Hand-over note: visit to the FPV dealer

The customer sells ready-to-fly craft to freestyle pilots and repairs them afterwards. They want a 5-inch freestyle FPV quadcopter with folding propellers, about 300 a year.

**What it carries**
- One action camera, 21 x 41 x 59 mm and up to 120 g. It must stay put in a 10 g knock from any side.
- The pilot's own 4-cell pack: 14.8 V (16.8 V full), about 180 g, XT60 plug. The plug takes up to 50 N to push in or pull out.

**How it is flown**
- Thrust in bursts of at least five times the weight with pack and action camera.
- Rolls at up to 800 degrees a second.
- Dry weather, dust and grass, air up to 40 °C.
- In a hard landing one motor may take 100 N from below. The arm must spring back.
- The pilot sets the flight camera's tilt with hand tools, at least from level to 40 degrees up.

**Size and mass**
- No more than 500 g without pack and action camera.
- With propellers folded and antennas on, it goes into a backpack compartment of 270 x 270 x 120 mm.

**What it must fit**
The dealer stocks standard spares, and these have to go on:
- motors with four M3 on a 16 mm circle
- propellers for M5 shafts
- boards with M3 holes on a 30.5 mm square
- 19 mm flight cameras with M2 side screws
- SMA video antennas

Video is analogue at 5.8 GHz, and the control link is at 868 MHz.

**Repair**
Pilots mend these in a field. A damaged arm must come off with small hand tools and no soldering. No plug-in unit may fit the wrong socket.

---

## What the flying asks for

I budget 440 g for the craft, 120 g for the action camera and 180 g for the pack: 0.74 kg, or 7.3 N. Five times that is 36 N, so each motor must give at least 9 N in a burst. Hovering takes 1.8 N a motor.

Three load cases size the structure: 100 N up at one motor, 10 g on the action camera (12 N), and the gyroscopic moment of a rotor in an 800 degree-a-second roll.

## Four arms, not one plate

A single plate with four arms has the fewest joints, but one bent arm scraps it and the whole stack must come off. I use four identical arms, clamped between a 3 mm bottom plate and 2 mm nose and tail plates. Each is held by two screws from below.

The arms put the motors 199 mm apart in front, 190 mm behind and 153 mm fore and aft. The propellers are 129 mm across, so front and rear discs pass 24 mm apart. Folding arms would pack smaller, but they put a hinge where the landing load is greatest. Folding the blades is enough.

The pack could hang below, but then it would land first. It lies on the top plate under a 20 mm strap, behind the action camera.

## Aluminium where carbon is usual

Carbon arms and plates of the same shape would weigh about 40% less. I choose 7075-T6 because the bottom plate can then cool the drive board, and because it takes threads directly. At 300 craft a year all six shapes are routed from sheet. Pockets from below leave a 0.8 mm skin in four of the plates.

An arm is 13 x 4 mm with a channel 2.8 mm deep underneath. The channel narrows toward the root, where the moment grows. At its inner end the section modulus is 19.6 mm³, so 100 N gives 100 x 58 / 19.6 = 296 MPa. At the standoff hole it is 100 x 76.5 / 26.1 = 293 MPa. The sheet yields near 480 MPa.

## Motor and propeller

At 30,000 rpm, with a thrust coefficient of 0.13, a propeller gives 0.13 x 1.2 x 500² x 0.129⁴ = 11 N. The ideal power for that is 205 W. At 60% efficiency it becomes 340 W, or 0.11 N m.

A 2306 stator wound to 2450 KV gives 0.0039 N m per ampere: 0.07 N m at 18 A lasting and 0.14 N m at 36 A peak. Full thrust is therefore a burst rating, as the brief allows.

Base, bell, flux ring and shaft are turned. Two 4 x 9 x 4 bearings sit 8.5 mm apart. The rotor's inertia is about 4 x 10⁻⁶ kg m², so the fast roll bends the shaft with 4 x 10⁻⁶ x 3,142 x 14 = 0.18 N m. That is about 21 N on each bearing, a tenth of its static rating.

The journal slides through the bearings by hand, so the rotor can be drawn off after one screw is undone. An O-ring under the lower bearing preloads both.

The folding propeller is bought as a balanced unit. A 0.73 g blade with its centre 25.7 mm out pulls 0.00073 x 0.0257 x 3,142² = 185 N, so each hinge pin is held at both ends.

## A stack that also sheds heat

The boards stand on the bottom plate, between the nose and tail plates. Spacers, boards, cover and screw heads add up to 28.4 mm of the 31 mm below the top plate. The strap takes 1.8 mm of the rest.

I estimate that the drive board loses 11 W at 72 A. Two thermal pads of 24 x 7 mm, squeezed from 4.5 to 4 mm, lead this into the bottom plate. At 8 W/mK they cost 11 x 0.004 / (8 x 0.000336) = 16 K.

## Two cameras on the nose

The flight camera hangs between two brackets pressed on the nose posts, and M2 screws hold its tilt by friction. Its rear corner swings 12.7 mm from the axis, which lies 13.1 mm above the nose plate. It tilts from 19 degrees down to 45 up, and a notch in the top plate lets the lens rise.

The action camera sits above in a cradle that leans back 27.5 degrees. A lip and a tab stop it at the right end. A foam pad squeezed by a third presses with about 45 N (476 mm² at 0.095 N/mm²). At a friction of 0.3 on two faces this holds 27 N. A 12 mm hook-and-loop strap runs behind the cradle's rear wall, round both ends of the camera and across the front wall below the lens, where it closes on itself.

## Printed nylon

Arm guards, camera brackets, cradle, antenna holder and plug holder are sintered PA12, which needs no moulds at this volume. The collars are reamed to grip their posts. A rubbery guard would absorb blows better, but a soft collar would not hold the camera or the plug, and I keep one material.

The motor screws' flanges bear on metal bosses under the arm, so no plastic lies in the motor's clamp.

## Wiring

Three 20 AWG leads run along each arm, and two 14 AWG leads join the XT60 plug to the drive board. An eight-wire harness links the boards. Camera, buzzer, receiver and transmitter have plugs of 3, 2, 4 and 5 ways.

## Building and mending

Stack screws, arms, plates and posts come first, then guards and motors. The drive board goes in already soldered to the battery plug, and the phase leads are soldered while it lies open. Flight controller, radios and flight camera follow, then the top plate, the cradle and its strap. The propellers go on last, after the motors' directions are tried.

To change an arm, undo its arm screw, root screw and four motor screws, cut its ties and slide it out. The motor stays on its leads.

## Check against the brief

- **Mass, 500 g:** met, about 440 g by the sum of the pieces, against a first estimate of 385 g.
- **Thrust, five times the weight:** met by calculation, 44 / 7.3 = 6.0. To be confirmed on a thrust stand.
- **Folded size:** met, about 238 x 236 x 102 mm with the blades toward the tail.
- **Landing, 100 N:** met for the arm by nominal stress, 296 of 480 MPa. The root screws, clamping plates and the notch at the standoff hole are to be tested.
- **Action camera, 120 g at 10 g:** to be tested. Toward the left friction alone would hold it, by calculation 27 N against 12 N, but the foam's pressure is an estimate. Rough flying calls for a strap as well. Freestyle is just that, and a falling camera could hurt someone, so every craft has the strap round the camera's ends. Cradle and strap must be tested together before release.
- **Rolls:** shaft and bearings carry the load. The rate is to be flown.
- **Tilt:** met, 19 degrees down to 45 up.
- **Plug force, 50 N:** met by calculation, about 4 MPa in the holder's web (PA12 bears some 45) and 0.1 MPa in the glue (epoxy on roughened nylon bears over 1), which alone keeps the plug in its holder on the pull.
- **Air at 40 °C:** to be tested. The pads lie over the plate's 0.8 mm skin, which limits how heat spreads.
- **Dust and grass:** not shown. The parts list names neither shielded bearings nor lacquered boards. Both must be specified before release.
- **Standard spares:** met by the M3 holes (16 and 30.5 mm), M5 shaft, 19 mm camera mount and SMA jack. On a drive board 43 mm wide the capacitor would reach 4.2 mm into the outline of a plain 37 mm flight controller. The drive board is therefore 48 mm wide and reaches further left, where the capacitor stands 1 mm clear of a plain board.
- **Radio bands:** met, with 5.8 GHz video and 868 MHz control.
- **Arm change:** met, with hex keys and a cutter.
- **Plugs that cannot be confused:** not shown. Camera, buzzer, receiver and transmitter differ in their number of ways, but as drawn each plug enters any wider socket, as the buzzer's 3.1 mm plug does the camera's 4.1 mm socket. The bought housings must all be tried, and keyed if any goes in. Two antenna leads with U.FL plugs could be swapped, so the video transmitter and the SMA jack's lead have MMCX connectors, which do not mate with the control antenna's U.FL.

Weak spots remain:
- There is no fuse or switch. A short could start a fire, so the customer must be asked about a fuse before release.
- The XT60 is rated 60 A lasting, less than the motors' 72 A. A pack is empty after about a minute at that current. The plug's heat over that minute must be measured, or the current limited to 60 A.
- Propeller thrust reaches the lower bearing through the O-ring, so the rotor may lift slightly at full power. If the thrust stand shows it, the ring must be stiffer.
- The control antenna is tied under a metal arm, so its range must be measured.
- The drive board reaches 5.5 mm past the bottom plate on the left. The capacitor there stands outside the top plate, so a branch can strike it in a crash. It needs a guard, which isn't in the model yet.

design.py (build123d, millimetres) builds the pieces and their assembly, and ends with product, the parts list, where each made piece names the folder of its shop programs. Its other words: bodies: what moves as one, the first standing still; joins: how the copies of a body hold; joints: a tree, each at 0 in the pose drawn; stops: copies that meet at the end of a range; cables: drawn only; order: each copy with the way it comes from, and how far; show: about six seconds of the product at work; yearly: how many are made in a year; spec: the ratings, loads, sizes and flows of such a product; drives: what moves each axis; tools: tool points with their payload; balances: it walks, flies, swims or balances; tolerances: datums, sizes and fits that matter, by piece. Part 1 of 2:

FILE: design.py
"""5-inch freestyle FPV quadcopter with folding propellers. x points to the craft's left, y to its tail."""
import math

from build123d import *


# Threads and their holes
M3, M3_CLEAR, M3_CORE = 3, 3.2, 2.5
M2, M2_CLEAR = 2, 2.3
CLINCH_HOLE = 4.2  # shank of an M3 press nut

# Decks, from the floor up; the craft stands on the heads of its lower screws
BOTTOM_Z, BOTTOM_T = 3, 3
ARM_T, PLATE_T, POST_H, SPACER_H = 4, 2, 25, 3
ARM_Z = BOTTOM_Z + BOTTOM_T
DECK_Z = ARM_Z + ARM_T
POST_Z = DECK_Z + PLATE_T
TOP_Z = POST_Z + POST_H
SPACER_Z = TOP_Z + PLATE_T
SHELF_Z = SPACER_Z + SPACER_H
CRADLE_Z = SHELF_Z + PLATE_T

# Plan of the frame
FRONT_ROOT, FRONT_SWEEP = (29.5, -45.5), -24  # the gold standoff and the arm's direction, on the left side
REAR_ROOT, REAR_SWEEP = (28.5, 38), 30
ARM_REACH, ARM_W = 76.5, 13  # gold standoff to motor
ROOT_PITCH = 17  # between an arm's two screws
SQUARE = 30.5  # standard stack pattern; the posts and the cradle plate share it
POST_X, NOSE_Y, TAIL_Y = SQUARE / 2, -73.5, 66.5
STACK_Y = 1.5
BODY_HALF, BOTTOM_HALF = 19, 22
CORNER_R = BODY_HALF - POST_X
TOP_EAR_R, DECK_EAR_R, BOTTOM_EAR_R, SHELF_EAR_R = 5.7, 6.3, 8, 3.4
NOTCH_Y, NOTCH_R = -60, 3  # the lens looks up through this notch
STRAP_SLOT_X, STRAP_SLOT_W, STRAP_SLOT_L, STRAP_SLOT_YS = 14.7, 2.5, 22, (-21.5, 8.5)
TAIL_SLOT_X, TAIL_SLOT_Y, TAIL_SLOT_W = 6.7, 46, 2.2
AERIAL_Y, SMA_CLEAR, AERIAL_PITCH = 64.3, 6.5, 12.4  # spare SMA flange holes in the top plate
NOSE_SLOT, NOSE_SLOT_AT, NOSE_SLOT_R = (6, 16), (6.8, -62), 1.2
LOBE_AT, LOBE_R, LOBE_BLEND, NECK_BLEND, SHAFT_RELIEF = 9, 7.3, 2.9, 8, 7  # the arm's four-lobed head

# The undersides of the frame are pocketed for weight
POCKET_W, POCKET_R, SKIN = 23, 3.5, 0.8
BOTTOM_POCKETS, TOP_POCKETS = [(-35, 27)], [(-57, -8), (-5, 32)]  # from y to y
NOSE_POCKETS, TAIL_POCKETS, SHELF_WINDOWS = [(-52, -42.5)], [(36, 67)], [(-67, -43)]
CHANNEL, CHANNEL_DEPTH = [(-20.5, 0, 5), (-58, 0, 3.4)], 2.8  # along the arm; it narrows as the bending moment grows
RECESS_DEPTH, RECESS_W, RECESS_CROSS, LIMITER_D = 1.5, 6, 20, 5.2  # round four bosses under the arm's head, on which the motor screws bear

# Standoffs
KNURL_D, KNURL_L, WAIST_D, POST_D, POST_THREAD, BREAK = 6, 5.5, 4.5, 5, 8.5, 0.3
POST_FLANGE, POST_SEAT = (5.8, 0.8), 9.1  # the printed collars are pushed down to this shoulder of a black post
POST_BAND = (5.08, 7)  # above it, the band on which they are tight
SPACER_D = 7

# Motor 2306, heights from the arm's top face
MOTOR_PCD = 16  # four M3, the standard 16 x 16 cross
FOOT_W, FOOT_T, FOOT_BLEND, BASE_HUB_D = 5.6, 3.5, 3.5, 12.6
TUBE_D, TUBE_TOP, BEARING_STEP_D = 10.96, 14, 7.6
BEARING_ID, BEARING_OD, BEARING_W, BEARING_RACES = 4, 9, 4, (5.6, 6)  # 684
BALL_CIRCLE, BALL_D, BALL_PLAY = 6.6, 1.6, 0.02  # the balls run in a groove of the inner ring and hold it endwise
BEARING_SEAT = 8.99  # light press fit
BEARING_ZS = (1.5, TUBE_TOP - BEARING_W)
STATOR_D, STATOR_H, STATOR_Z, STATOR_BORE, TEETH = 23, 6, 6.8, 11, 12
YOKE_D, TOOTH_W, SHOE_T, SLOT_MOUTH = 13.6, 1.9, 0.8, 1.5
COIL_RS, COIL_WS, COIL_END = (7, 10.4), (3.4, 4.9), 1.7
SLEEVE_RS, SLEEVE_W, SLEEVE_H = (8, 17), 7, 3
AIR_GAP, MAGNETS, MAGNET_T, MAGNET_H, MAGNET_ARC = 0.2, 14, 0.78, 7, 19
RING_ID, RING_OD, RING_H = 25, 27.4, 7.5  # its wall keeps the magnets' flux under 1.7 T
RIB_TIP_D, MAGNET_PLAY = 24.4, 0.4  # ribs in the ring's bore set the magnets' pitch; the play is in degrees
BELL_Z, SEAT_Z, SEAT_D, BELL_D, BELL_BORE = 5.8, 18.5, 11, 29.4, 27.42
RING_TOP = BELL_Z + RING_H
CEILING_Z, CEILING_D, RING_STOP_D = 15.2, 21.6, 24.4  # ring and magnets stop on one shoulder
BELL_LIP, BELL_BELLY, BELL_SHOULDER, BELL_CROWN = (14.15, BELL_Z), (BELL_D / 2, 10.5), (14.35, 13.8), (12.3, 16.3)
WINDOWS, WINDOW_R, WINDOW_IN, WINDOW_OUT = 18, 0.8, 7.3, (11.7, 0.8)  # corner radius, and where the inner and the two outer corners lie
M5, SHAFT_PRESS, SHAFT_TOP = 5, 5.03, 33.7
JOURNAL_D = 3.99  # slides through both standard 684 bearings by hand, so no press force passes through their balls
COLLAR_D, LAND_D, LAND_H = 6.8, 5.4, 0.3
SHAFT_BORE, SHAFT_BORE_L, PROP_THREAD_Z = 2.4, 16, 24
M2_5, M2_5_CORE, SHAFT_THREAD_L, SHAFT_DRILL_L = 2.5, 2.05, 6, 8.5
SHIM = (2.6, 6, 0.5)
RELIEF_D, RELIEF_W = 3.9, 0.6  # lets the upper bearing reach the shaft's land
O_RING_CORD, O_RING_GAP = 1, 0.8  # standard O-ring 4 x 1: it takes up the lengths' scatter and preloads both bearings
SHAFT_Z = BEARING_ZS[0] - O_RING_GAP

# Folding propeller
BLADES, PIVOT_R, HUB_LOBE_R, HUB_WAIST, HUB_WAIST_R = 3, 10.7, 4.6, 7.4, 12
HUB_T, HUB_GAP, BOSS_D, HUB_EDGE, DRAFT = 1.7, 4.1, 8.6, 0.6, 1
HUB_BORE = 5.03  # centres it on the standard M5 propeller shaft
RIB_T, RIB_R = 1.2, 6.2
PIN_D, PIN_DRAFT, ROOT_BLEND, PIN_CORE = 4.2, 0.5, 0.8, 1.6
PIN_SEAT, PIN_SINK = 4.1, 0.6  # blind seats in the cap, into which the pins' tips are welded
EYE_D, EYE_T, EYE_BORE, EYE_LEAD = 9.2, 3.9, 4.4, 0.55  # at 30,000 rpm a blade pulls 185 N on its eye
EDGE_LAND = 0.3  # thickness of a blade's edges
AEROFOIL = [(0, 0, 0), (0.02, 1, 0.1), (0.25, 1.45, 1.2), (0.6, 0.85, 1.6), (1, 0, 0)]  # control points: share of the chord, of the thickness and of the camber
CAP_Z = SEAT_Z + HUB_T + HUB_GAP
BLADE_Z = SEAT_Z + HUB_T + HUB_GAP / 2
NUT_Z = CAP_Z + HUB_T
NUT_FLANGE, NUT_AF, NUT_HEX_TOP, NUT_H, NUT_INSERT, NUT_LIP = (10.5, 1.2), 8, 5.3, 6.8, (6.7, 1.3), 0.2
# From the pivot; leading edge across and up; trailing edge across and up; thickness; camber
BLADE_ROWS = [
    (3, 2.9, 0.2, -3.2, -0.2, 3.4, 0),
    (6, 3.1, 0.6, -3.4, -0.7, 2.7, 0.1),
    (9, 3.5, 1.5, -4.3, -1.5, 2, 0.3),
    (13, 4.4, 2.7, -5.8, -2.2, 1.6, 0.5),
    (18, 5, 3, -6.6, -2.4, 1.35, 0.6),
    (23, 5, 2.7, -6.4, -2.15, 1.2, 0.6),
    (28, 4.7, 2.2, -5.9, -1.85, 1.1, 0.55),
    (33, 4.35, 1.7, -5.2, -1.55, 1, 0.45),
    (38, 3.95, 1.25, -4.45, -1.3, 0.9, 0.4),
    (43, 3.45, 0.85, -3.7, -1, 0.8, 0.3),
    (47, 2.9, 0.6, -3.1, -0.8, 0.7, 0.25),
    (50, 2.35, 0.4, -2.5, -0.6, 0.65, 0.2),
    (52.5, 1.6, 0.2, -1.65, -0.4, 0.6, 0.1),
    (54, 0.7, 0, -0.7, -0.2, 0.5, 0),
]
FOLD_LEAD, FOLD_TRAIL = 118, 113.5  # a blade swings until its leading or trailing edge meets the next lobe
# Name, side, root, sweep, hand (1 turns anticlockwise from above), direction of the first lobe, swing of each blade
ROTORS = [
    ("front right", -1, FRONT_ROOT, FRONT_SWEEP, 1, 91, (-4, -111.5, 112)),
    ("front left", 1, FRONT_ROOT, FRONT_SWEEP, -1, 98, (-2, -114, 109)),
    ("rear left", 1, REAR_ROOT, REAR_SWEEP, 1, 86, (-1, -110, 112)),
    ("rear right", -1, REAR_ROOT, REAR_SWEEP, -1, 89, (2, -111, 111)),
]

# Printed parts
GUARD_GAP, GUARD_WALL, GUARD_FLOOR, GUARD_WEB_END, GUARD_MOUTH, GUARD_EDGE, HORN_R = 0.2, 2.2, 2.7, -11, -13.7, 0.6, 2.5
SCREW_FLANGE = (6.9, 0.7)  # standard ISO 7380-2 M3
POST_COLLAR, KNURL_COLLAR, LEAD_IN = 5.03, 5.97, 0.5  # reamed bores of the collars, for a black post and a gold standoff
BRACKET_D, BRACKET_H, LUG_W, LUG_T, LUG_BORE = 10, 8, 5, 2.6, 5.4
HOLDER_D, HOLDER_Z, HOLDER_H, HOLDER_T = 9.4, 19.5, 13, 4
CHEEK_W, CHEEK_GAP = 3, 0.15
CRADLE_W, CRADLE_LEAN, CRADLE_FLOOR = 38, 27.5, 2
WALL_BACK, WALL_FRONT, WALL_UNDER, WALL_OVER = 3, 3.1, 3.5, 2.6
POCKET, POCKET_AT = (21.5, 41.5), (-52.6, 8.7)  # takes the standard 21 x 41 x 59 action camera (GoPro HERO3 and 4); its lower rear corner
PAD, PAD_X, PAD_SINK = (14, 34, 3), -9.3, 1.5
ACTION_CAMERA_L, CRADLE_STRAP_W, CRADLE_STRAP_LAP, CRADLE_STRAP_UP = 59, 12, 24, 7  # the strap's middle lies this far up the pocket, so it passes below the lens
CRADLE_HEEL, CRADLE_TOE, CRADLE_BROW, CRADLE_WINDOW = -40, -72.5, 42, 32
LENS_CUT_X, LENS_CUT_FROM, LENS_CUT_R = -0.5, 14, 4
CRADLE_LIP, CRADLE_TAB, HEAD_RELIEF = (2, 1.6), (7.5, 2.6), 6.4
PLUG_AT, PLUG_HOLDER_Z, PLUG_HOLDER_H, PLUG_WALL, GLUE_GAP = (27.8, 16.5), 22.3, 14.5, 1.8, 0.1
PLUG_FOOT_H, PLUG_TOE = 3.5, (2.5, 5)

# Board stack
BOARD_T, BOARD_HOLE, BOARD_R = 1.6, 3.2, 3
ESC_SIZE, ESC_OFFSET, FC_SIZE = (48, 40), 3.5, (37, 37)  # the drive board reaches further left, for its battery pads and capacitor
STACK_AF, STACK_LOW, STACK_MID, STACK_HIGH = 5, 4, 10, 8
STUD_L, STUD_HOLE_L = 6, 7  # standard male-female standoff
COVER_T, COVER_EAR_R, COVER_HALF = 0.8, 3.1, 15.5
ESC_Z = ARM_Z + STACK_LOW
FC_Z = ESC_Z + BOARD_T + STACK_MID
COVER_Z = FC_Z + BOARD_T + STACK_HIGH
PHASE_PITCH, PHASE_Y = 3.9, 18.2  # solder pads, from the stack's centre
THERMAL_PAD, THERMAL_PAD_Y = (24, 7, 4.5), 13.2  # one under each row of transistors, squeezed between drive board and bottom plate
BATTERY_PADS, BATTERY_HOLE = {"+": (19.6, 8.6), "-": (19.6, 0.6)}, 2.6
CAPACITOR_AT, CAPACITOR_PITCH, CAPACITOR_HOLE = (23.5, -7), 3.5, 0.8  # it stands clear of a plain flight controller
CAPACITOR_PADS = [(CAPACITOR_AT[0], CAPACITOR_AT[1] + end * CAPACITOR_PITCH / 2) for end in (-1, 1)]  # plus, minus
ESC_SOCKET, FC_SOCKET, USB_SOCKET, SOCKET_PINS = (-17.3, -5.5), (-15.2, -5.3), (-15.8, 6.3), 8  # JST SH and micro-USB
SOCKET_ENDS, SOCKET_H, SOCKET_BACK, SOCKET_MOUTH, SOCKET_WALL = 2, 2.9, 1.7, 2.6, 0.45  # standard JST SH, 1 mm a way
PLUG_OUT, PLUG_GRIP, PLUG_LUG = 4.5, 0.02, 1
SOCKET_ROW = 15.2
# Place, front or rear edge, ways: no two plugs are alike, so none fits a wrong socket
UNIT_SOCKETS = {"Camera": (7.5, -1, 3), "Buzzer": (-8.3, 1, 2), "Receiver": (-1.3, 1, 4), "Transmitter": (7.2, 1, 5)}

# Bought units
CAMERA_W, CAMERA_BACK, CAMERA_FRONT, CAMERA_TILT, CAMERA_RANGE = 19, 8.5, 2.5, 28, (-19, 45)  # standard micro camera, M2 at each side
CAMERA_Y, CAMERA_Z, CAMERA_THREAD = -61.6, 25.1, 4
CAMERA_WASHER = (2.2, 5, 0.3)  # spreads the clamp that holds the tilt
BARREL_D, BARREL_END, LENS_D, LENS_END, GLASS_D, PUPIL_D = 13, 9, 16.3, 14, 13.6, 3
SMA, SMA_PITCH, SMA_AF, SMA_NUT_T, SMA_L, SMA_TAIL, SMA_Z = 6.35, 0.706, 8, 2, 11, (3, 6), 25.5  # 1/4-36 SMA
AERIAL_PLUG, AERIAL_SLEEVE, AERIAL_STEM, AERIAL_RISE = (9, 10), (6.6, 27), (4.5, 21), 5
AERIAL_NECK, AERIAL_CAP = (7, 3.5), (17, 12.5)
RADIO_Y, TAPE, RECEIVER, TRANSMITTER = 51, (10, 16, 1), (12, 18, 4), (25, 20, 4)
DIPOLE_AT, DIPOLE_SKEW, DIPOLE_HALF, DIPOLE_D, DIPOLE_TIP = -25.5, -8, 76, 1.9, (3.2, 15)
DIPOLE_HUB, DIPOLE_BAR, DIPOLE_STEM, DIPOLE_STUB = 4.4, 21, 19, 6
BUZZER_D, BUZZER_H, BUZZER_Z, BUZZER_WAY, BUZZER_SEAM = 11, 10, 17.7, -61, 2.6
XT60, XT60_Z, XT60_PITCH, XT60_CUT, XT60_CUP = (8.1, 15.7, 16), 24.8, 7.2, 2.4, (4, 3)  # standard XT60 plug; its chamfered end is minus
CAPACITOR, CAPACITOR_LEG = (8, 16), (0.6, 2.6)
TIE_T, TIE_W, WIDE_TIE_W, TIE_HEAD = 1, 2.5, 3.6, (5, 3.6)
LEAD_TIE_AT, DIPOLE_TIE_OFFSET, CRADLE_TIE_YS = -63, 4.6, (-49.2, -66.8)
LEAD_D, LEAD_PITCH, BATTERY_LEAD_D, SIGNAL_D, COAX_D = 1.9, 2, 3.2, 0.7, 1.1
STRAP_W, STRAP_T = 20, 1.8
STRAP_ARCH, STRAP_FLAP = [(-4, 52.5, -14.5), (5, 38.5, -30)], [(8, 42, 29.4), (-21, 67.5, 0)]  # wheels in x and z
BUCKLE_BARS, BUCKLE_WIRE = ((21, 53.5), (29, 63)), 2

LOW = (Align.CENTER, Align.CENTER, Align.MIN)
HIGH = (Align.CENTER, Align.CENTER, Align.MAX)
AHEAD = (Align.MIN, Align.CENTER, Align.CENTER)


def polar(radius, angle, about=(0, 0)):
    return about[0] + radius * math.cos(math.radians(angle)), about[1] + radius * math.sin(math.radians(angle))


def both_sides(*points):
    return [(side * x, y) for x, y in points for side in (-1, 1)]


def belt(wheels):
    """Straights and arcs round a row of wheels (x, y, r), anticlockwise; a negative r is a hollow corner."""
    runs = []
    for (x0, y0, r0), (x1, y1, r1) in zip(wheels, wheels[1:] + wheels[:1]):
        way = math.degrees(math.atan2(y1 - y0, x1 - x0) - math.asin((r1 - r0) / math.hypot(x1 - x0, y1 - y0)))
        runs.append((polar(r0, way - 90, (x0, y0)), polar(r1, way - 90, (x1, y1)), way))
    edges = []
    for (start, end, way), after in zip(runs, runs[1:] + runs[:1]):
        edges.append(Edge.make_line(start, end))
        if math.dist(end, after[0]) > 1e-6:
            edges.append(Edge.make_tangent_arc(end, polar(1, way), after[0]))
    return Wire(edges)


def symmetric(wheels):
    """The face inside a belt whose left half is given from nose to tail."""
    return Face(belt(wheels + [(-x, y, r) for x, y, r in reversed(wheels) if x]))


def grown(wheels, by):
    return [(x, y, r + by) for x, y, r in wheels]


FRONT_INNER, REAR_INNER = polar(-ROOT_PITCH, FRONT_SWEEP, FRONT_ROOT), polar(-ROOT_PITCH, REAR_SWEEP, REAR_ROOT)
ROOTS, INNERS = both_sides(FRONT_ROOT, REAR_ROOT), both_sides(FRONT_INNER, REAR_INNER)
NOSE_POSTS, TAIL_POSTS, SHELF_REARS = both_sides((POST_X, NOSE_Y)), both_sides((POST_X, TAIL_Y)), both_sides((POST_X, NOSE_Y + SQUARE))
STACK_HOLES = both_sides((SQUARE / 2, -SQUARE / 2), (SQUARE / 2, SQUARE / 2))
STACK_POSTS = [(x, y + STACK_Y) for x, y in STACK_HOLES]
MOTOR_HOLES = [polar(MOTOR_PCD / 2, 45 + 90 * k) for k in range(4)]
ARM_ROOT = (-ARM_REACH - ROOT_PITCH, 0)
LOBES = [polar(LOBE_AT, 45 + 90 * k) for k in range(4)]
PIVOTS = [polar(PIVOT_R, 360 / BLADES * k) for k in range(BLADES)]



def plate_pockets(spans):
    with BuildSketch() as pockets:
        for start, end in spans:
            with Locations((0, (start + end) / 2)):
                RectangleRounded(POCKET_W, end - start, POCKET_R)
    return pockets.sketch


def make_bottom_plate():
    with BuildPart() as plate:
        with BuildSketch():
            add(symmetric([(0, -51, -10), (*FRONT_ROOT, BOTTOM_EAR_R), (BOTTOM_HALF + 10, -26, -10),
                           (BOTTOM_HALF + 10, 17, -10), (*REAR_ROOT, BOTTOM_EAR_R), (0, 43, -10)]))
            with Locations(*ROOTS, *INNERS):
                Circle(M3_CLEAR / 2, mode=Mode.SUBTRACT)
            with Locations(*STACK_POSTS):  # tapped, so that the stack's screws stand in it as studs
                Circle(M3 / 2, mode=Mode.SUBTRACT)
        extrude(amount=BOTTOM_T)
        extrude(plate_pockets(BOTTOM_POCKETS), amount=BOTTOM_T - SKIN, mode=Mode.SUBTRACT)
    return plate.part


def make_nose_plate():
    with BuildPart() as plate:
        with BuildSketch():
            add(symmetric([(POST_X, NOSE_Y, CORNER_R), (BODY_HALF + 5, -56, -5), (*FRONT_ROOT, DECK_EAR_R), (0, -34, 8)]))
            with Locations(*NOSE_POSTS, *both_sides(FRONT_ROOT)):
                Circle(M3_CLEAR / 2, mode=Mode.SUBTRACT)
            with Locations(*both_sides(NOSE_SLOT_AT)):
                RectangleRounded(*NOSE_SLOT, NOSE_SLOT_R, mode=Mode.SUBTRACT)
        extrude(amount=PLATE_T)
        extrude(plate_pockets(NOSE_POCKETS), amount=PLATE_T - SKIN, mode=Mode.SUBTRACT)
    return plate.part


def make_tail_plate():
    with BuildPart() as plate:
        with BuildSketch():
            add(symmetric([(*REAR_INNER, DECK_EAR_R), (*REAR_ROOT, DECK_EAR_R), (BODY_HALF + 5, 49, -5), (POST_X, TAIL_Y, CORNER_R)]))
            with Locations(*TAIL_POSTS, *both_sides(REAR_ROOT)):
                Circle(M3_CLEAR / 2, mode=Mode.SUBTRACT)
        extrude(amount=PLATE_T)
        extrude(plate_pockets(TAIL_POCKETS), amount=PLATE_T - SKIN, mode=Mode.SUBTRACT)
    return plate.part


def make_top_plate():
    with BuildPart() as plate:
        with BuildSketch():
            add(symmetric([(POST_X - CORNER_R - NOTCH_R, NOTCH_Y - NOTCH_R, -NOTCH_R), (POST_X, NOSE_Y, CORNER_R),
                           (BODY_HALF + 5, -55.5, -5), (*FRONT_ROOT, TOP_EAR_R), (BODY_HALF + 8, -28.5, -8),
                           (BODY_HALF + 12, 18, -12), (*REAR_ROOT, TOP_EAR_R), (BODY_HALF + 2, 44.5, -2), (POST_X, TAIL_Y, CORNER_R)]))
            with Locations(*ROOTS, *NOSE_POSTS, *TAIL_POSTS, *both_sides((AERIAL_PITCH / 2, AERIAL_Y))):
                Circle(M3_CLEAR / 2, mode=Mode.SUBTRACT)
            with Locations(*SHELF_REARS):
                Circle(CLINCH_HOLE / 2, mode=Mode.SUBTRACT)
            with Locations((0, AERIAL_Y)):
                Circle(SMA_CLEAR / 2, mode=Mode.SUBTRACT)
            with Locations(*both_sides(*[(STRAP_SLOT_X, y) for y in STRAP_SLOT_YS])):
                SlotOverall(STRAP_SLOT_L + STRAP_SLOT_W / 2, STRAP_SLOT_W, rotation=90, mode=Mode.SUBTRACT)
            with Locations(*both_sides((TAIL_SLOT_X, TAIL_SLOT_Y))):
                SlotOverall(STRAP_SLOT_L, TAIL_SLOT_W, rotation=90, mode=Mode.SUBTRACT)
        extrude(amount=PLATE_T)
        extrude(plate_pockets(TOP_POCKETS), amount=PLATE_T - SKIN, mode=Mode.SUBTRACT)
    return plate.part


def make_cradle_plate():
    with BuildPart() as plate:
        with BuildSketch():
            add(symmetric([(POST_X - SHELF_EAR_R - NOTCH_R, NOSE_Y + 0.5, -NOTCH_R), (POST_X, NOSE_Y, SHELF_EAR_R), (POST_X, NOSE_Y + SQUARE, SHELF_EAR_R)]))
            with Locations(*NOSE_POSTS, *SHELF_REARS):
                Circle(M3_CLEAR / 2, mode=Mode.SUBTRACT)
        extrude(amount=PLATE_T)
        extrude(plate_pockets(SHELF_WINDOWS), amount=PLATE_T, mode=Mode.SUBTRACT)
    return plate.part


def arm_head():
    """The wheels of the four lobes round a motor, and of the hollows between them."""
    lobe = LOBES[0][0]
    hollow = lobe + math.sqrt((LOBE_R + LOBE_BLEND) ** 2 - lobe ** 2) + 0.1
    return [wheel for k in (2, 3, 0, 1) for wheel in ((*LOBES[k], LOBE_R), (*polar(hollow, 90 + 90 * k), -LOBE_BLEND))]


def arm_plan():
    """The wheels of the whole arm: root, neck and head."""
    lobe, neck_y = LOBES[0][0], ARM_W / 2 + NECK_BLEND
    neck_x = -lobe - math.sqrt((LOBE_R + NECK_BLEND) ** 2 - (neck_y - lobe) ** 2) - 0.3
    return [(*ARM_ROOT, ARM_W / 2), (neck_x, -neck_y, -NECK_BLEND), *arm_head()[:-1], (neck_x, neck_y, -NECK_BLEND)]


def make_arm():
    """The motor stands on the origin and the root points to -x."""
    with BuildPart() as arm:
        with BuildSketch():
            add(Face(belt(arm_plan())))
            with Locations(*MOTOR_HOLES, (-ARM_REACH, 0)):
                Circle(M3_CLEAR / 2, mode=Mode.SUBTRACT)
            Circle(SHAFT_RELIEF / 2, mode=Mode.SUBTRACT)  # room for the shaft screw
            with Locations(ARM_ROOT):  # tapped for the root screw
                Circle(M3 / 2, mode=Mode.SUBTRACT)
        extrude(amount=ARM_T)
        with BuildSketch():
            add(Face(belt(CHANNEL)))
        extrude(amount=CHANNEL_DEPTH, mode=Mode.SUBTRACT)
        with BuildSketch():
            for turn in (0, 90):
                SlotCenterToCenter(RECESS_CROSS, RECESS_W, rotation=turn)
            with Locations(*MOTOR_HOLES):
                Circle(LIMITER_D / 2 + RECESS_W)
                Circle(LIMITER_D / 2, mode=Mode.SUBTRACT)
        extrude(amount=RECESS_DEPTH, mode=Mode.SUBTRACT)
    return arm.part


def tapped_post_bore():
    return [(M3 / 2, POST_H), (M3 / 2, POST_H - POST_THREAD), (M3_CORE / 2, POST_H - POST_THREAD), (M3_CORE / 2, POST_THREAD), (M3 / 2, POST_THREAD), (M3 / 2, 0)]


def make_gold_standoff():
    knurl, waist = KNURL_D / 2, WAIST_D / 2
    half = [(knurl - BREAK, 0), (knurl, BREAK), (knurl, KNURL_L - (knurl - waist)), (waist, KNURL_L)]
    with BuildPart() as standoff:
        with BuildSketch(Plane.XZ):
            Polygon(*half, *[(r, POST_H - z) for r, z in reversed(half)], *tapped_post_bore(), align=None)
        revolve(axis=Axis.Z)
    return standoff.part


def black_post_skin():
    """The post's outside as (radius, height), from the lower end up."""
    r, flange, band = POST_D / 2, POST_FLANGE[0] / 2, POST_BAND[0] / 2
    under, band_top = POST_SEAT - POST_FLANGE[1], POST_SEAT + POST_BAND[1]
    return [(r - BREAK, 0), (r, BREAK), (r, under - (flange - r)), (flange, under), (flange, POST_SEAT), (band, POST_SEAT), (band, band_top), (r, band_top + BREAK),
            (r, POST_H - BREAK), (r - BREAK, POST_H)]


def make_black_post():
    with BuildPart() as post:
        with BuildSketch(Plane.XZ):
            Polygon(*black_post_skin(), *tapped_post_bore(), align=None)
        revolve(axis=Axis.Z)
    return post.part


def make_cradle_spacer():
    with BuildPart() as spacer:
        Cylinder(SPACER_D / 2, SPACER_H, align=LOW)
        Hole(M3_CLEAR / 2)
    return spacer.part


# Motor. Every piece but the bearings, the shaft washer and the O-ring is drawn at its height above the arm

def motor_feet():
    hollow = BASE_HUB_D / 2 + 0.1 + FOOT_BLEND
    return Face(belt([wheel for k in range(4) for wheel in ((*MOTOR_HOLES[k], FOOT_W / 2), (*polar(hollow, 90 + 90 * k), -FOOT_BLEND))]))


def make_motor_base():
    bore, step, lower = BEARING_SEAT / 2, BEARING_STEP_D / 2, BEARING_ZS[0] + BEARING_W
    with BuildPart() as base:
        with BuildSketch():
            add(motor_feet())
        extrude(amount=FOOT_T)
        with BuildSketch(Plane.XZ):
            Polygon((0, 0), (BASE_HUB_D / 2, 0), (BASE_HUB_D / 2, STATOR_Z), (TUBE_D / 2, STATOR_Z), (TUBE_D / 2, TUBE_TOP - BREAK),
                    (TUBE_D / 2 - BREAK, TUBE_TOP), (0, TUBE_TOP), align=None)
        revolve(axis=Axis.Z)
        with BuildSketch(Plane.XZ):  # two bearing seats with a step between them
            Polygon((0, 0), (bore + BREAK, 0), (bore, BREAK), (bore, lower), (step, lower), (step, BEARING_ZS[1]), (bore, BEARING_ZS[1]),
                    (bore, TUBE_TOP - BREAK), (bore + BREAK, TUBE_TOP), (0, TUBE_TOP), align=None)
        revolve(axis=Axis.Z, mode=Mode.SUBTRACT)
        with Locations(*MOTOR_HOLES):
            Cylinder(M3 / 2, FOOT_T, align=LOW, mode=Mode.SUBTRACT)
    return base.part


def bell_skin():
    """The bell's outside, from the lip to the propeller's seat, as (radius, height) curves."""
    with BuildLine() as skin:
        barrel = ThreePointArc(BELL_LIP, BELL_BELLY, BELL_SHOULDER)
        TangentArc(BELL_SHOULDER, BELL_CROWN, tangent=barrel % 1)
        Line(BELL_CROWN, (SEAT_D / 2, SEAT_Z))
    return skin.line


def bell_window():
    x, y = WINDOW_OUT
    return Face(belt([(WINDOW_IN, 0, WINDOW_R), (x, -y, WINDOW_R), (x, y, WINDOW_R)]))


def make_bell():
    with BuildPart() as bell:
        with BuildSketch(Plane.XZ):
            with BuildLine():
                add(bell_skin())
                Polyline((SEAT_D / 2, SEAT_Z), (M5 / 2, SEAT_Z), (M5 / 2, CEILING_Z + BREAK), (M5 / 2 + BREAK, CEILING_Z), (CEILING_D / 2, CEILING_Z),
                         (RING_STOP_D / 2, RING_TOP), (BELL_BORE / 2, RING_TOP), (BELL_BORE / 2, BELL_Z), BELL_LIP)
            make_face()
        revolve(axis=Axis.Z)
        with BuildSketch(Plane.XY.offset(RING_TOP)):
            with PolarLocations(0, WINDOWS):
                add(bell_window())
        extrude(amount=SEAT_Z - RING_TOP, mode=Mode.SUBTRACT)
    return bell.part


def make_flux_ring():
    with BuildPart() as ring:
        with Locations((0, 0, BELL_Z)):
            Cylinder(RING_OD / 2, RING_H, align=LOW)
        chamfer(ring.edges().group_by(Axis.Z)[-1], BREAK)
        Hole(RIB_TIP_D / 2)
        with BuildSketch(Plane.XZ):
            with Locations((RING_ID / 2, BELL_Z)):
                Rectangle(MAGNET_T, RING_H, align=(Align.MAX, Align.MIN))
        pocket = revolve(axis=Axis.Z, revolution_arc=MAGNET_ARC + MAGNET_PLAY, mode=Mode.PRIVATE)
        with PolarLocations(0, MAGNETS, start_angle=-MAGNET_PLAY / 2):
            add(pocket, mode=Mode.SUBTRACT)
    return ring.part


def shaft_skin():
    """The shaft's outside as (radius, height), from the lower end up."""
    journal, land = JOURNAL_D / 2, LAND_D / 2
    return [(journal - BREAK, SHAFT_Z), (journal, SHAFT_Z + BREAK), (journal, TUBE_TOP - RELIEF_W), (RELIEF_D / 2, TUBE_TOP - RELIEF_W), (RELIEF_D / 2, TUBE_TOP),
            (land, TUBE_TOP), (land, TUBE_TOP + LAND_H), (COLLAR_D / 2, TUBE_TOP + LAND_H), (COLLAR_D / 2, CEILING_Z), (SHAFT_PRESS / 2, CEILING_Z), (SHAFT_PRESS / 2, SEAT_Z),
            (M5 / 2, SEAT_Z), (M5 / 2, SHAFT_TOP - 2 * BREAK), (M5 / 2 - 2 * BREAK, SHAFT_TOP)]


def make_motor_shaft():
    with BuildPart() as shaft:
        with BuildSketch(Plane.XZ):
            Polygon((0, SHAFT_Z), *shaft_skin(), (0, SHAFT_TOP), align=None)
        revolve(axis=Axis.Z)
        with Locations((0, 0, SHAFT_TOP)):
            Cylinder(SHAFT_BORE / 2, SHAFT_BORE_L, align=HIGH, mode=Mode.SUBTRACT)
        with Locations((0, 0, SHAFT_Z)):
            Cylinder(M2_5 / 2, SHAFT_THREAD_L, align=LOW, mode=Mode.SUBTRACT)
            Cylinder(M2_5_CORE / 2, SHAFT_DRILL_L, align=LOW, mode=Mode.SUBTRACT)
    return shaft.part


def make_stator_core():
    with BuildPart() as core:
        with BuildSketch(Plane.XY.offset(STATOR_Z)):
            Circle(STATOR_D / 2)
            Circle(STATOR_D / 2 - SHOE_T, mode=Mode.SUBTRACT)
            with PolarLocations(STATOR_D / 2, TEETH, start_angle=180 / TEETH):
                Rectangle(3 * SHOE_T, SLOT_MOUTH, mode=Mode.SUBTRACT)
            with PolarLocations(0, TEETH):
                Rectangle(STATOR_D / 2 - SHOE_T / 2, TOOTH_W, align=(Align.MIN, Align.CENTER))
            Circle(YOKE_D / 2)
            Circle(STATOR_BORE / 2, mode=Mode.SUBTRACT)
        extrude(amount=STATOR_H)
    return core.part


def make_stator_winding():
    middle, tall = STATOR_Z + STATOR_H / 2, STATOR_H + 2 * COIL_END
    with BuildPart() as coil:
        for r, w in zip(COIL_RS, COIL_WS):
            with BuildSketch(Plane.YZ.offset(r)):
                with Locations((0, middle)):
                    RectangleRounded(w, tall, 0.4 * w)
        loft()
        with Locations((0, 0, middle)):
            Box(STATOR_D, TOOTH_W, STATOR_H, mode=Mode.SUBTRACT)
    with BuildPart() as winding:
        with BuildSketch(Plane.XY.offset(STATOR_Z - COIL_END - 0.3)):  # the wires that link the coils
            Circle(SLEEVE_RS[0] + 1)
            Circle(COIL_RS[0] + 0.2, mode=Mode.SUBTRACT)
        extrude(amount=0.8)
        with PolarLocations(0, TEETH):
            add(coil.part)
    return winding.part


def make_lead_sleeve():
    inner, outer = SLEEVE_RS
    with BuildPart() as sleeve:
        with BuildSketch(Plane.YZ.offset(-outer)):
            with Locations((0, SLEEVE_H / 2 + 0.1)):
                RectangleRounded(SLEEVE_W, SLEEVE_H, 0.4 * SLEEVE_H)
        extrude(amount=outer - inner)
        with Locations((-inner - 1, 0, SLEEVE_H / 2)):
            Box(2, SLEEVE_W / 2, STATOR_Z - COIL_END - 0.3 - SLEEVE_H / 2, align=LOW)
    return sleeve.part


def make_magnet():
    with BuildPart() as magnet:
        with BuildSketch(Plane.XZ):
            with Locations((STATOR_D / 2 + AIR_GAP, RING_TOP)):
                Rectangle(MAGNET_T, MAGNET_H, align=(Align.MIN, Align.MAX))
        revolve(axis=Axis.Z, revolution_arc=MAGNET_ARC)
    return magnet.part


def make_ring(bore, outside, height):
    with BuildPart() as ring:
        Cylinder(outside / 2, height, align=LOW)
        Hole(bore / 2)
    return ring.part


def make_bearing_outer():
    with BuildPart() as ring:
        add(make_ring(BEARING_RACES[1], BEARING_OD, BEARING_W))
        with Locations((0, 0, BEARING_W / 2)):  # the row of balls, as one bead
            Torus(BALL_CIRCLE / 2, BALL_D / 2)
    return ring.part


def make_bearing_inner():
    with BuildPart() as ring:
        add(make_ring(BEARING_ID, BEARING_RACES[0], BEARING_W))
        with Locations((0, 0, BEARING_W / 2)):
            Torus(BALL_CIRCLE / 2, BALL_D / 2 + BALL_PLAY, mode=Mode.SUBTRACT)
    return ring.part


def make_shaft_washer():
    return make_ring(*SHIM)


def make_preload_ring():
    with BuildPart() as ring:
        Torus((BEARING_ID + O_RING_CORD) / 2, O_RING_CORD / 2)
    return ring.part


# Propeller: a catalogue consumable, bought as one closed and balanced unit

def hub_outline():
    return Face(belt([wheel for k in range(BLADES) for wheel in ((*PIVOTS[k], HUB_LOBE_R), (*polar(HUB_WAIST + HUB_WAIST_R, 360 / BLADES * (k + 0.5)), -HUB_WAIST_R))]))


def make_hub():
    pin_h, slope = HUB_GAP + PIN_SINK, math.tan(math.radians(DRAFT))
    with BuildPart() as pin:
        Cone(PIN_D / 2, PIN_D / 2 - pin_h * math.tan(math.radians(PIN_DRAFT)), pin_h, align=LOW)
        chamfer(pin.edges().filter_by(GeomType.CIRCLE).sort_by(Axis.Z)[-1], BREAK / 2)
    with BuildPart() as hub:
        extrude(hub_outline(), amount=HUB_T, dir=(0, 0, 1))
        fillet(hub.edges().group_by(Axis.Z)[0], HUB_EDGE)
        with Locations((0, 0, HUB_T)):  # the boss takes the nut's force and leaves the blades free
            Cone(BOSS_D / 2, BOSS_D / 2 - HUB_GAP * slope, HUB_GAP, align=LOW)
            with Locations(*PIVOTS):
                add(pin.part)
        fillet([wire.edge() for wire in hub.faces().filter_by(Axis.Z).group_by(Axis.Z)[1][0].inner_wires()], ROOT_BLEND)
        with BuildSketch(Plane.XY.offset(HUB_T)):
            with PolarLocations((RIB_R + HUB_BORE / 2) / 2, BLADES, start_angle=180 / BLADES):
                Rectangle(RIB_R - HUB_BORE / 2, RIB_T)
        extrude(amount=HUB_GAP, taper=DRAFT)
        Hole(HUB_BORE / 2)
        with Locations(*[(x, y, HUB_T + pin_h) for x, y in PIVOTS]):  # the pins are cored from above, so the plate stays whole at their roots
            Cone(PIN_CORE / 2 - HUB_GAP * slope, PIN_CORE / 2, HUB_GAP, align=HIGH, mode=Mode.SUBTRACT)
    return hub.part


def make_hub_cap():
    """It comes welded to the three pins, so that each pin is held at both ends."""
    with BuildPart() as cap:
        extrude(hub_outline(), amount=HUB_T, dir=(0, 0, 1))
        fillet(cap.edges().group_by(Axis.Z)[-1], HUB_EDGE)
        with Locations(*PIVOTS):
            Cylinder(PIN_SEAT / 2, PIN_SINK, align=LOW, mode=Mode.SUBTRACT)
        Hole(HUB_BORE / 2)
    return cap.part


def blade_section(row, hand):
    """A cambered aerofoil whose edges end in a small upright land."""
    x, lead_y, lead_z, trail_y, trail_z, thick, camber = row
    lead, trail, land = Vector(x, hand * lead_y, lead_z), Vector(x, hand * trail_y, trail_z), Vector(0, 0, EDGE_LAND / 2)
    back, face = [Edge.make_bezier(*[lead + (trail - lead) * along + way * land + Vector(0, 0, way * swell * (thick - EDGE_LAND) / 2 + arch * camber) for along, swell, arch in AEROFOIL])
                  for way in (1, -1)]
    return Wire([back, Edge.make_line(trail + land, trail - land), face, Edge.make_line(lead - land, lead + land)])


def make_blade(hand):
    """The pivot is the z axis and the tip points to +x."""
    with BuildPart() as blade:
        add(Solid.make_loft([blade_section(row, hand) for row in BLADE_ROWS]))
        Cylinder(EYE_D / 2, EYE_T)
        Hole(EYE_BORE / 2)
        chamfer(blade.edges().filter_by(GeomType.CIRCLE).group_by(SortBy.RADIUS)[0].sort_by(Axis.Z)[0], EYE_LEAD)  # leads on to the pin and clears its root
    return blade.part


def make_blade_ccw():
    return make_blade(1)


def make_blade_cw():
    return make_blade(-1)


def make_propeller_nut():
    with BuildPart() as nut:
        with BuildSketch():
            RegularPolygon(NUT_AF / 2, 6, major_radius=False)
        extrude(amount=NUT_HEX_TOP)
        with BuildSketch(Plane.XZ):  # the corners of the hexagon are broken
            Polygon((NUT_AF / 2, NUT_HEX_TOP), (NUT_AF, NUT_HEX_TOP), (NUT_AF, NUT_HEX_TOP - 2.3), align=None)
        revolve(axis=Axis.Z, mode=Mode.SUBTRACT)
        with BuildSketch(Plane.XZ) as crown:
            Polygon((0, 0), (NUT_FLANGE[0] / 2, 0), (NUT_FLANGE[0] / 2, NUT_FLANGE[1] / 2), (NUT_AF / 2 - 0.1, NUT_FLANGE[1] + 0.3), (NUT_AF / 2 - 0.1, NUT_H), (0, NUT_H), align=None)
            fillet(crown.vertices().group_by(Axis.Y)[-1].sort_by(Axis.X)[-1], 0.55)
        revolve(axis=Axis.Z)
        with Locations((0, 0, NUT_H)):  # the crown is rolled over the insert
            CounterBoreHole(M5 / 2, NUT_INSERT[0] / 2 - NUT_LIP, NUT_INSERT[1])
        with Locations((0, 0, NUT_H - NUT_LIP)):
            Cylinder(NUT_INSERT[0] / 2, NUT_INSERT[1] - NUT_LIP, align=HIGH, mode=Mode.SUBTRACT)
    return nut.part


def make_nut_insert():
    return make_ring(M5, NUT_INSERT[0], NUT_INSERT[1] - NUT_LIP)



def make_arm_guard():
    """Its web lies in the recess of the arm's head. The screws' flanges keep it there but bear on the arm's bosses, so no plastic is in the motor's clamp."""
    inside, outside = (Face(belt(grown(arm_head(), by))) for by in (GUARD_GAP, GUARD_GAP + GUARD_WALL))
    with BuildPart() as guard:
        extrude(outside, amount=GUARD_FLOOR + ARM_T, dir=(0, 0, 1))
        with BuildSketch(Plane.XY.offset(GUARD_FLOOR + RECESS_DEPTH)):  # leaves the web
            add(inside)
        extrude(amount=ARM_T, mode=Mode.SUBTRACT)
        fillet(guard.edges().group_by(Axis.Z)[-1], GUARD_EDGE)
        with BuildSketch(Plane.XY.offset(GUARD_FLOOR)):  # room for the arm's neck
            add(Face(belt(grown(arm_plan(), GUARD_GAP))))
            with Locations((GUARD_WEB_END, 0)):
                Rectangle(2 * LOBE_R, 2 * ARM_W, align=(Align.MAX, Align.CENTER), mode=Mode.INTERSECT)
        extrude(amount=ARM_T, mode=Mode.SUBTRACT)
        with BuildSketch(Plane.XZ) as mouth:  # the horns round off toward the arm
            top = GUARD_FLOOR + ARM_T + 0.1
            Polygon((GUARD_MOUTH, GUARD_FLOOR), (GUARD_MOUTH, top), (0, top), (0, 2 * top), (2 * GUARD_MOUTH, 2 * top), (2 * GUARD_MOUTH, GUARD_FLOOR), align=None)
            fillet(mouth.vertices().sort_by_distance((GUARD_MOUTH, top))[0], HORN_R)
        extrude(amount=3 * LOBE_R, both=True, mode=Mode.SUBTRACT)
        with Locations(*[Pos(hole) * Rot(180, 0, 0) for hole in MOTOR_HOLES]):
            CounterBoreHole(LIMITER_D / 2 + GUARD_GAP, SCREW_FLANGE[0] / 2 + GUARD_GAP, GUARD_FLOOR)
        Hole(SHAFT_RELIEF / 2 - 0.5)
    return guard.part


def make_camera_bracket():
    """The post is the z axis; the lug lies toward -x. Turned over, it serves the other side."""
    inner, back = CAMERA_W / 2 - POST_X, CAMERA_Y - NOSE_Y
    with BuildPart() as bracket:
        with BuildSketch():
            Circle(BRACKET_D / 2)
            Polygon((0, 0), (1.5, BRACKET_D / 2 - 0.5), (inner + LUG_W, back - BRACKET_H / 2 - 0.5), (inner + LUG_W, back), (inner, back), (inner, BRACKET_D / 2 - 1), (-BRACKET_D / 2, 0), align=None)
        extrude(amount=BRACKET_H / 2, both=True)
        with BuildSketch(Plane.YZ.offset(inner)):
            with Locations((back, 0)):
                RegularPolygon(BRACKET_H / 2, 8, major_radius=False, rotation=22.5)
        extrude(amount=LUG_W)
        Hole(POST_COLLAR / 2)
        chamfer(bracket.edges(Select.LAST).filter_by(GeomType.CIRCLE), BREAK / 2)
        with Locations(Plane.YZ.offset(inner + LUG_W) * Pos(back, 0)):
            CounterBoreHole(M2_CLEAR / 2, LUG_BORE / 2, LUG_W - LUG_T)
    return bracket.part


def make_antenna_holder():
    with BuildPart() as holder:
        with BuildSketch() as plan:
            with Locations(*both_sides((POST_X, 0))):
                Circle(HOLDER_D / 2)
            Rectangle(2 * POST_X, HOLDER_T)
            fillet(plan.vertices().filter_by(lambda v: abs(abs(v.Y) - HOLDER_T / 2) < 0.01), 2)
            with Locations(*both_sides((POST_X, 0))):
                Circle(POST_COLLAR / 2, mode=Mode.SUBTRACT)
            with Locations(*both_sides(((SMA_AF + CHEEK_W) / 2 + CHEEK_GAP, -HOLDER_T / 2))):  # two cheeks keep the jack from turning
                Rectangle(CHEEK_W, SMA_NUT_T, align=(Align.CENTER, Align.MAX))
        extrude(amount=HOLDER_H)
        with Locations(*both_sides((POST_X, 0))):  # the posts' shoulders stop in these counterbores
            Cylinder(POST_FLANGE[0] / 2 + GUARD_GAP, POST_Z + POST_SEAT - HOLDER_Z, align=LOW, mode=Mode.SUBTRACT)
        chamfer(holder.edges(Select.LAST).filter_by(GeomType.CIRCLE).group_by(SortBy.RADIUS)[0], BREAK / 2)
        with Locations(Plane.XZ * Pos(0, SMA_Z - HOLDER_Z)):
            Hole(SMA_CLEAR / 2)
    return holder.part


def xt60_outline(grow=0):
    x, y, cut = XT60[0] / 2 + grow, XT60[1] / 2 + grow, XT60_CUT + 0.6 * grow
    return Face(Wire.make_polygon([(-x, y), (-x, cut - y), (cut - x, -y), (x - cut, -y), (x, cut - y), (x, y)]))


PLUG_COLLAR = (REAR_ROOT[0] - PLUG_AT[0], REAR_ROOT[1] - PLUG_AT[1])


def make_plug_holder():
    """The battery plug stands on the origin. Collar and foot fill the room between the decks at the rear left standoff."""
    deck, arm_edge = POST_Z - PLUG_HOLDER_Z, ARM_W / 2 + GUARD_GAP
    with BuildPart() as holder:
        with BuildSketch():
            add(xt60_outline(PLUG_WALL))
            with Locations(PLUG_COLLAR):
                Rectangle(KNURL_D, PLUG_COLLAR[1] - XT60[1] / 2, align=(Align.CENTER, Align.MAX))
            add(xt60_outline(-1), mode=Mode.SUBTRACT)  # a ledge takes the push of the battery's plug
        extrude(amount=PLUG_HOLDER_H)
        with BuildSketch(Plane.XY.offset(XT60_Z - PLUG_HOLDER_Z)):
            add(xt60_outline(GLUE_GAP))
        extrude(amount=PLUG_HOLDER_H, mode=Mode.SUBTRACT)
        with Locations(Pos(*PLUG_COLLAR, deck) * Rot(0, 0, REAR_SWEEP)):  # the toe lies against the arm, so the plug cannot swing toward the propeller
            Box(HOLDER_D, arm_edge + PLUG_TOE[0], PLUG_FOOT_H, align=(Align.CENTER, Align.MAX, Align.MIN))
            with Locations((0, -arm_edge, 0)):
                Box(HOLDER_D, *PLUG_TOE, align=(Align.CENTER, Align.MAX, Align.MAX))
            with Locations((0, 0, PLUG_FOOT_H)):
                Cylinder(HOLDER_D / 2, PLUG_HOLDER_H - deck - PLUG_FOOT_H, align=LOW)
            Cylinder(KNURL_COLLAR / 2, PLUG_HOLDER_H - deck, align=LOW, mode=Mode.SUBTRACT)
            Cone(KNURL_COLLAR / 2 + LEAD_IN, KNURL_COLLAR / 2, LEAD_IN, align=LOW, mode=Mode.SUBTRACT)
    return holder.part


CRADLE_POCKET = Pos(POCKET_AT) * Rot(0, 0, -CRADLE_LEAN)


def pocket_point(ahead, up):
    """From the pocket's lower rear corner to the cradle's y and z."""
    return tuple((CRADLE_POCKET * Pos(-ahead, up)).position)[:2]


CRADLE_FRONT = Plane((0, *pocket_point(POCKET[0], 0)), x_dir=(1, 0, 0), z_dir=(0, *polar(1, 180 - CRADLE_LEAN)))  # inside of the front wall
PAD_PLACE = CRADLE_FRONT * Pos(PAD_X, POCKET[1] / 2, PAD_SINK) * Rot(180, 0, 0)

def make_cradle():
    """Drawn in side view, y and z; it stands on z = 0. The action camera's strap goes through the rear window."""
    (depth, height), floor, side = POCKET, CRADLE_FLOOR, Plane.YZ.offset(-CRADLE_W / 2)
    front, top = depth + WALL_FRONT, height + WALL_OVER
    knee, peak, nape, seat = (pocket_point(*corner) for corner in ((front, -WALL_UNDER), (front, top), (-WALL_BACK, top), (-WALL_BACK, -WALL_UNDER)))
    with BuildPart() as cradle:
        with BuildSketch(side) as profile:
            Polygon((CRADLE_HEEL, 0), (nape[0], CRADLE_BROW), nape, peak, knee, (CRADLE_TOE, 0), align=None)
            fillet(profile.vertices().filter_by(lambda v: v.Y > floor), 2.5)
            with BuildSketch(mode=Mode.SUBTRACT) as windows:  # the ties pass through these two
                Polygon((seat[0], floor), (CRADLE_HEEL - floor, floor), pocket_point(-WALL_BACK, CRADLE_WINDOW), seat, align=None)
                Polygon((CRADLE_TOE + floor, floor), (seat[0] - floor, floor), pocket_point(0, -WALL_UNDER), pocket_point(depth, -WALL_UNDER), align=None)
                fillet(windows.vertices().group_by(Axis.Y)[-2], 1.5)
                fillet(windows.vertices().group_by(Axis.Y)[-1], 0.4)
            with Locations(CRADLE_POCKET):
                RectangleRounded(depth, height, 1.5, align=(Align.MAX, Align.MIN), mode=Mode.SUBTRACT)
        extrude(amount=CRADLE_W)
        with BuildSketch(side) as stop:  # a lip and a tab stop the action camera at the right end
            with Locations(CRADLE_POCKET * Pos(-depth, height)):
                Rectangle(CRADLE_LIP[0], height, align=(Align.MIN, Align.MAX))
                Rectangle(*CRADLE_TAB, align=(Align.MIN, Align.MAX))
            fillet([stop.vertices().sort_by_distance(pocket_point(depth - ahead, height - CRADLE_TAB[1]))[0] for ahead in (CRADLE_LIP[0], CRADLE_TAB[0])], 1.5)
        extrude(amount=CRADLE_LIP[1])
        with BuildSketch(CRADLE_FRONT.offset(-2)):  # the notch for its lens
            with Locations((LENS_CUT_X, LENS_CUT_FROM)):
                RectangleRounded(CRADLE_W, height - LENS_CUT_FROM, LENS_CUT_R, align=(Align.MIN, Align.MIN))
        extrude(amount=2 * WALL_FRONT, mode=Mode.SUBTRACT)
        with BuildSketch(PAD_PLACE):  # the seat of the pad
            RectangleRounded(PAD[0] + 2 * GUARD_GAP, PAD[1] + 2 * GUARD_GAP, 1)
        extrude(amount=PAD_SINK, mode=Mode.SUBTRACT)
        with Locations(*NOSE_POSTS, *SHELF_REARS):  # room for the screw heads
            Cylinder(HEAD_RELIEF / 2, CRADLE_FLOOR, align=LOW, mode=Mode.SUBTRACT)
        with Locations(*SHELF_REARS):
            Box(HEAD_RELIEF, HEAD_RELIEF, CRADLE_FLOOR, align=(Align.CENTER, Align.MIN, Align.MIN), mode=Mode.SUBTRACT)
    return cradle.part


def make_cradle_pad():
    return make_block(PAD, 1)


def make_cradle_strap():
    """Drawn tight round the cradle's walls and the action camera's left end, and closed on itself in front. y points to the camera's back."""
    edge, end, front = CRADLE_W / 2, CRADLE_LIP[1] - CRADLE_W / 2 + ACTION_CAMERA_L, POCKET[0] + WALL_FRONT
    wheels = [(-edge, -front, 0.02), (edge, 1 - front, 1.02), (end, -POCKET[0], 0.02), (end, 0, 0.02), (edge, WALL_BACK - 1, 1.02), (-edge, WALL_BACK, 0.02)]
    with BuildPart() as strap:
        with BuildSketch():
            add(Face(belt(grown(wheels, STRAP_T))))
            add(Face(belt(wheels)), mode=Mode.SUBTRACT)
        extrude(amount=CRADLE_STRAP_W / 2, both=True)
        with Locations((0, -front - STRAP_T / 2, 0)):  # the lapped end
            Box(CRADLE_STRAP_LAP, 1.5 * STRAP_T, CRADLE_STRAP_W, align=(Align.CENTER, Align.MAX, Align.CENTER))
    return strap.part


# Board stack

def make_board(size, offset, cuts):
    """cuts: the place and diameter of each lead hole."""
    with BuildPart() as board:
        with BuildSketch():
            with Locations((offset, 0)):
                RectangleRounded(*size, BOARD_R)
            with Locations(*STACK_HOLES):
                Circle(BOARD_HOLE / 2, mode=Mode.SUBTRACT)
            for place, d in cuts:
                with Locations(place):
                    Circle(d / 2, mode=Mode.SUBTRACT)
        extrude(amount=BOARD_T)
    return board.part


def make_drive_board():
    return make_board(ESC_SIZE, ESC_OFFSET, [(pad, BATTERY_HOLE) for pad in BATTERY_PADS.values()] + [(pad, CAPACITOR_HOLE) for pad in CAPACITOR_PADS])


def make_thermal_pad():
    return make_block(THERMAL_PAD, 0.5)


def make_flight_controller():
    return make_board(FC_SIZE, 0, [])


def make_stack_cover():
    ear, hollow = SQUARE / 2, COVER_HALF + 4
    quarter = [(hollow, ear - 6.5, -4), (ear, ear, COVER_EAR_R), (ear - 6.5, hollow, -4)]
    with BuildPart() as cover:
        with BuildSketch():
            add(Face(belt([(*polar(math.hypot(x, y), math.degrees(math.atan2(y, x)) + 90 * k), r) for k in range(4) for x, y, r in quarter])))
            with Locations(*STACK_HOLES):
                Circle(M3_CLEAR / 2, mode=Mode.SUBTRACT)
        extrude(amount=COVER_T)
    return cover.part


def make_hexagon(across, height, bore):
    with BuildPart() as hexagon:
        with BuildSketch():
            RegularPolygon(across / 2, 6, major_radius=False, rotation=30)
            Circle(bore / 2, mode=Mode.SUBTRACT)
        extrude(amount=height)
    return hexagon.part


def make_stack_spacer():
    return make_hexagon(STACK_AF, STACK_LOW, M3_CLEAR)


def make_board_spacer():
    """It screws on to the stack's screw and clamps the drive board; its stud locates the flight controller."""
    with BuildPart() as spacer:
        add(make_hexagon(STACK_AF, STACK_MID, M3))
        with Locations((0, 0, STUD_HOLE_L)):
            Cylinder(M3 / 2, STACK_MID - STUD_HOLE_L + STUD_L, align=LOW)
    return spacer.part


def make_cover_spacer():
    return make_hexagon(STACK_AF, STACK_HIGH, M3)


def make_socket(ways):
    """It stands on the board, with its mouth toward -x."""
    with BuildPart() as socket:
        with Locations((-SOCKET_MOUTH, 0, SOCKET_H / 2)):
            Box(SOCKET_MOUTH + SOCKET_BACK, ways + SOCKET_ENDS, SOCKET_H, align=AHEAD)
            Box(SOCKET_MOUTH, ways + SOCKET_ENDS - 2 * SOCKET_WALL, SOCKET_H - 2 * SOCKET_WALL, align=AHEAD, mode=Mode.SUBTRACT)
        with Locations((SOCKET_BACK, 0, 0)), GridLocations(0, 1, 1, ways):
            Box(0.7, 0.2, 0.3, align=(Align.MIN, Align.CENTER, Align.MIN))  # solder tails
    return socket.part


def make_plug(ways):
    with BuildPart() as plug:
        with Locations((-PLUG_OUT, 0, SOCKET_H / 2)):
            Box(PLUG_OUT, ways + SOCKET_ENDS - 2 * SOCKET_WALL + PLUG_GRIP, SOCKET_H - 2 * SOCKET_WALL + PLUG_GRIP, align=AHEAD)
            Box(PLUG_LUG, ways + SOCKET_ENDS + PLUG_LUG, SOCKET_H - SOCKET_WALL, align=AHEAD)
    return plug.part


# Screws and nuts

def make_screw(d, length, head_d, head_h, key, domed):
    with BuildPart() as screw:
        with BuildSketch(Plane.XZ):
            with BuildLine():
                Polyline((key * 0.6, head_h), (0, head_h), (0, -length), (d / 2, -length), (d / 2, 0), (head_d / 2, 0), (head_d / 2, 0.25 if domed else head_h))
                if domed:
                    RadiusArc((head_d / 2, 0.25), (key * 0.6, head_h), -0.55 * head_d)
                else:
                    Line((head_d / 2, head_h), (key * 0.6, head_h))
            make_face()
        revolve(axis=Axis.Z)
        with BuildSketch(Plane.XY.offset(head_h)):
            RegularPolygon(key / 2, 6, major_radius=False)
        extrude(amount=-0.55 * head_h, mode=Mode.SUBTRACT)
    return screw.part


def make_button_screw(length):
    return make_screw(M3, length, 5.7, 1.65, 2, True)


def make_cap_screw(length):
    return make_screw(M3, length, 5.5, 3, 2.5, False)


def make_flange_screw(length):
    with BuildPart() as screw:
        add(make_screw(M3, length, 5.2, 1.65, 2, True))
        Cylinder(SCREW_FLANGE[0] / 2, SCREW_FLANGE[1], align=LOW)
    return screw.part


def make_pan_screw(length):
    with BuildPart() as screw:
        Cylinder(2.8, 2.4, align=LOW)
        fillet(screw.edges().group_by(Axis.Z)[-1], 1.2)
        Cylinder(M3 / 2, length, align=HIGH)
        with Locations((0, 0, 2.4)), PolarLocations(0, 2, angular_range=180):
            Box(3, 0.7, 1.5, align=HIGH, mode=Mode.SUBTRACT)
    return screw.part


def make_press_nut():
    with BuildPart() as nut:
        Cylinder(3.15, 1.5, align=LOW)
        Cylinder(CLINCH_HOLE / 2, 0.9, align=HIGH)
        Hole(M3 / 2)
    return nut.part


def make_camera_washer():
    return make_ring(*CAMERA_WASHER)


# Camera, radios and wiring hardware, all bought

def make_camera_case():
    """It tilts about the x axis and looks along -y."""
    with BuildPart() as case:
        with BuildSketch(Plane.XZ.offset(-CAMERA_BACK)):
            RectangleRounded(CAMERA_W, CAMERA_W, 1.5)
        extrude(amount=CAMERA_BACK + CAMERA_FRONT)
        chamfer(case.faces().sort_by(Axis.Y)[0].edges(), 0.5)
        for side in (-1, 1):
            with Locations(Plane.YZ.offset(side * (CAMERA_W - CAMERA_THREAD) / 2)):
                Cylinder(M2 / 2, CAMERA_THREAD, mode=Mode.SUBTRACT)
    return case.part


def make_camera_lens():
    with BuildPart() as lens:
        with BuildSketch():
            Polygon((0, -CAMERA_FRONT), (BARREL_D / 2, -CAMERA_FRONT), (BARREL_D / 2, -BARREL_END), (LENS_D / 2, -BARREL_END - 1), (LENS_D / 2, BREAK - LENS_END),
                    (LENS_D / 2 - BREAK, -LENS_END), (GLASS_D / 2, -LENS_END), (GLASS_D / 2, 1.5 - LENS_END), (0, 1.5 - LENS_END), align=None)
        revolve(axis=Axis.Y)
    return lens.part


def make_camera_glass():
    with BuildPart() as glass:
        with BuildSketch():
            with BuildLine():
                Polyline((0, -LENS_END - 0.3), (0, 1.5 - LENS_END), (GLASS_D / 2, 1.5 - LENS_END), (GLASS_D / 2, 0.8 - LENS_END))
                TangentArc((0, -LENS_END - 0.3), (GLASS_D / 2, 0.8 - LENS_END), tangent=(1, 0))
            make_face()
            with Locations((PUPIL_D / 2, -LENS_END - 0.3)):  # the rim of the inner lens
                Circle(0.2, mode=Mode.SUBTRACT)
        revolve(axis=Axis.Y)
    return glass.part


def make_antenna_jack():
    """The flange bears on z = 0 and the thread points to +z."""
    with BuildPart() as jack:
        with BuildSketch():
            RegularPolygon(SMA_AF / 2, 6, major_radius=False, rotation=30)
        extrude(amount=-SMA_NUT_T)
        Cylinder(SMA / 2, SMA_L, align=LOW)
        Cylinder(SMA_TAIL[0] / 2, SMA_NUT_T + SMA_TAIL[1], align=HIGH)
    return jack.part


def make_antenna_nut():
    return make_hexagon(SMA_AF, SMA_NUT_T, SMA)


AERIAL_BEND = Pos(0, 0, AERIAL_SLEEVE[1]) * Rot(-AERIAL_RISE, 0, 0)
AERIAL_THREAD = SMA_L - HOLDER_T - SMA_NUT_T - 0.5
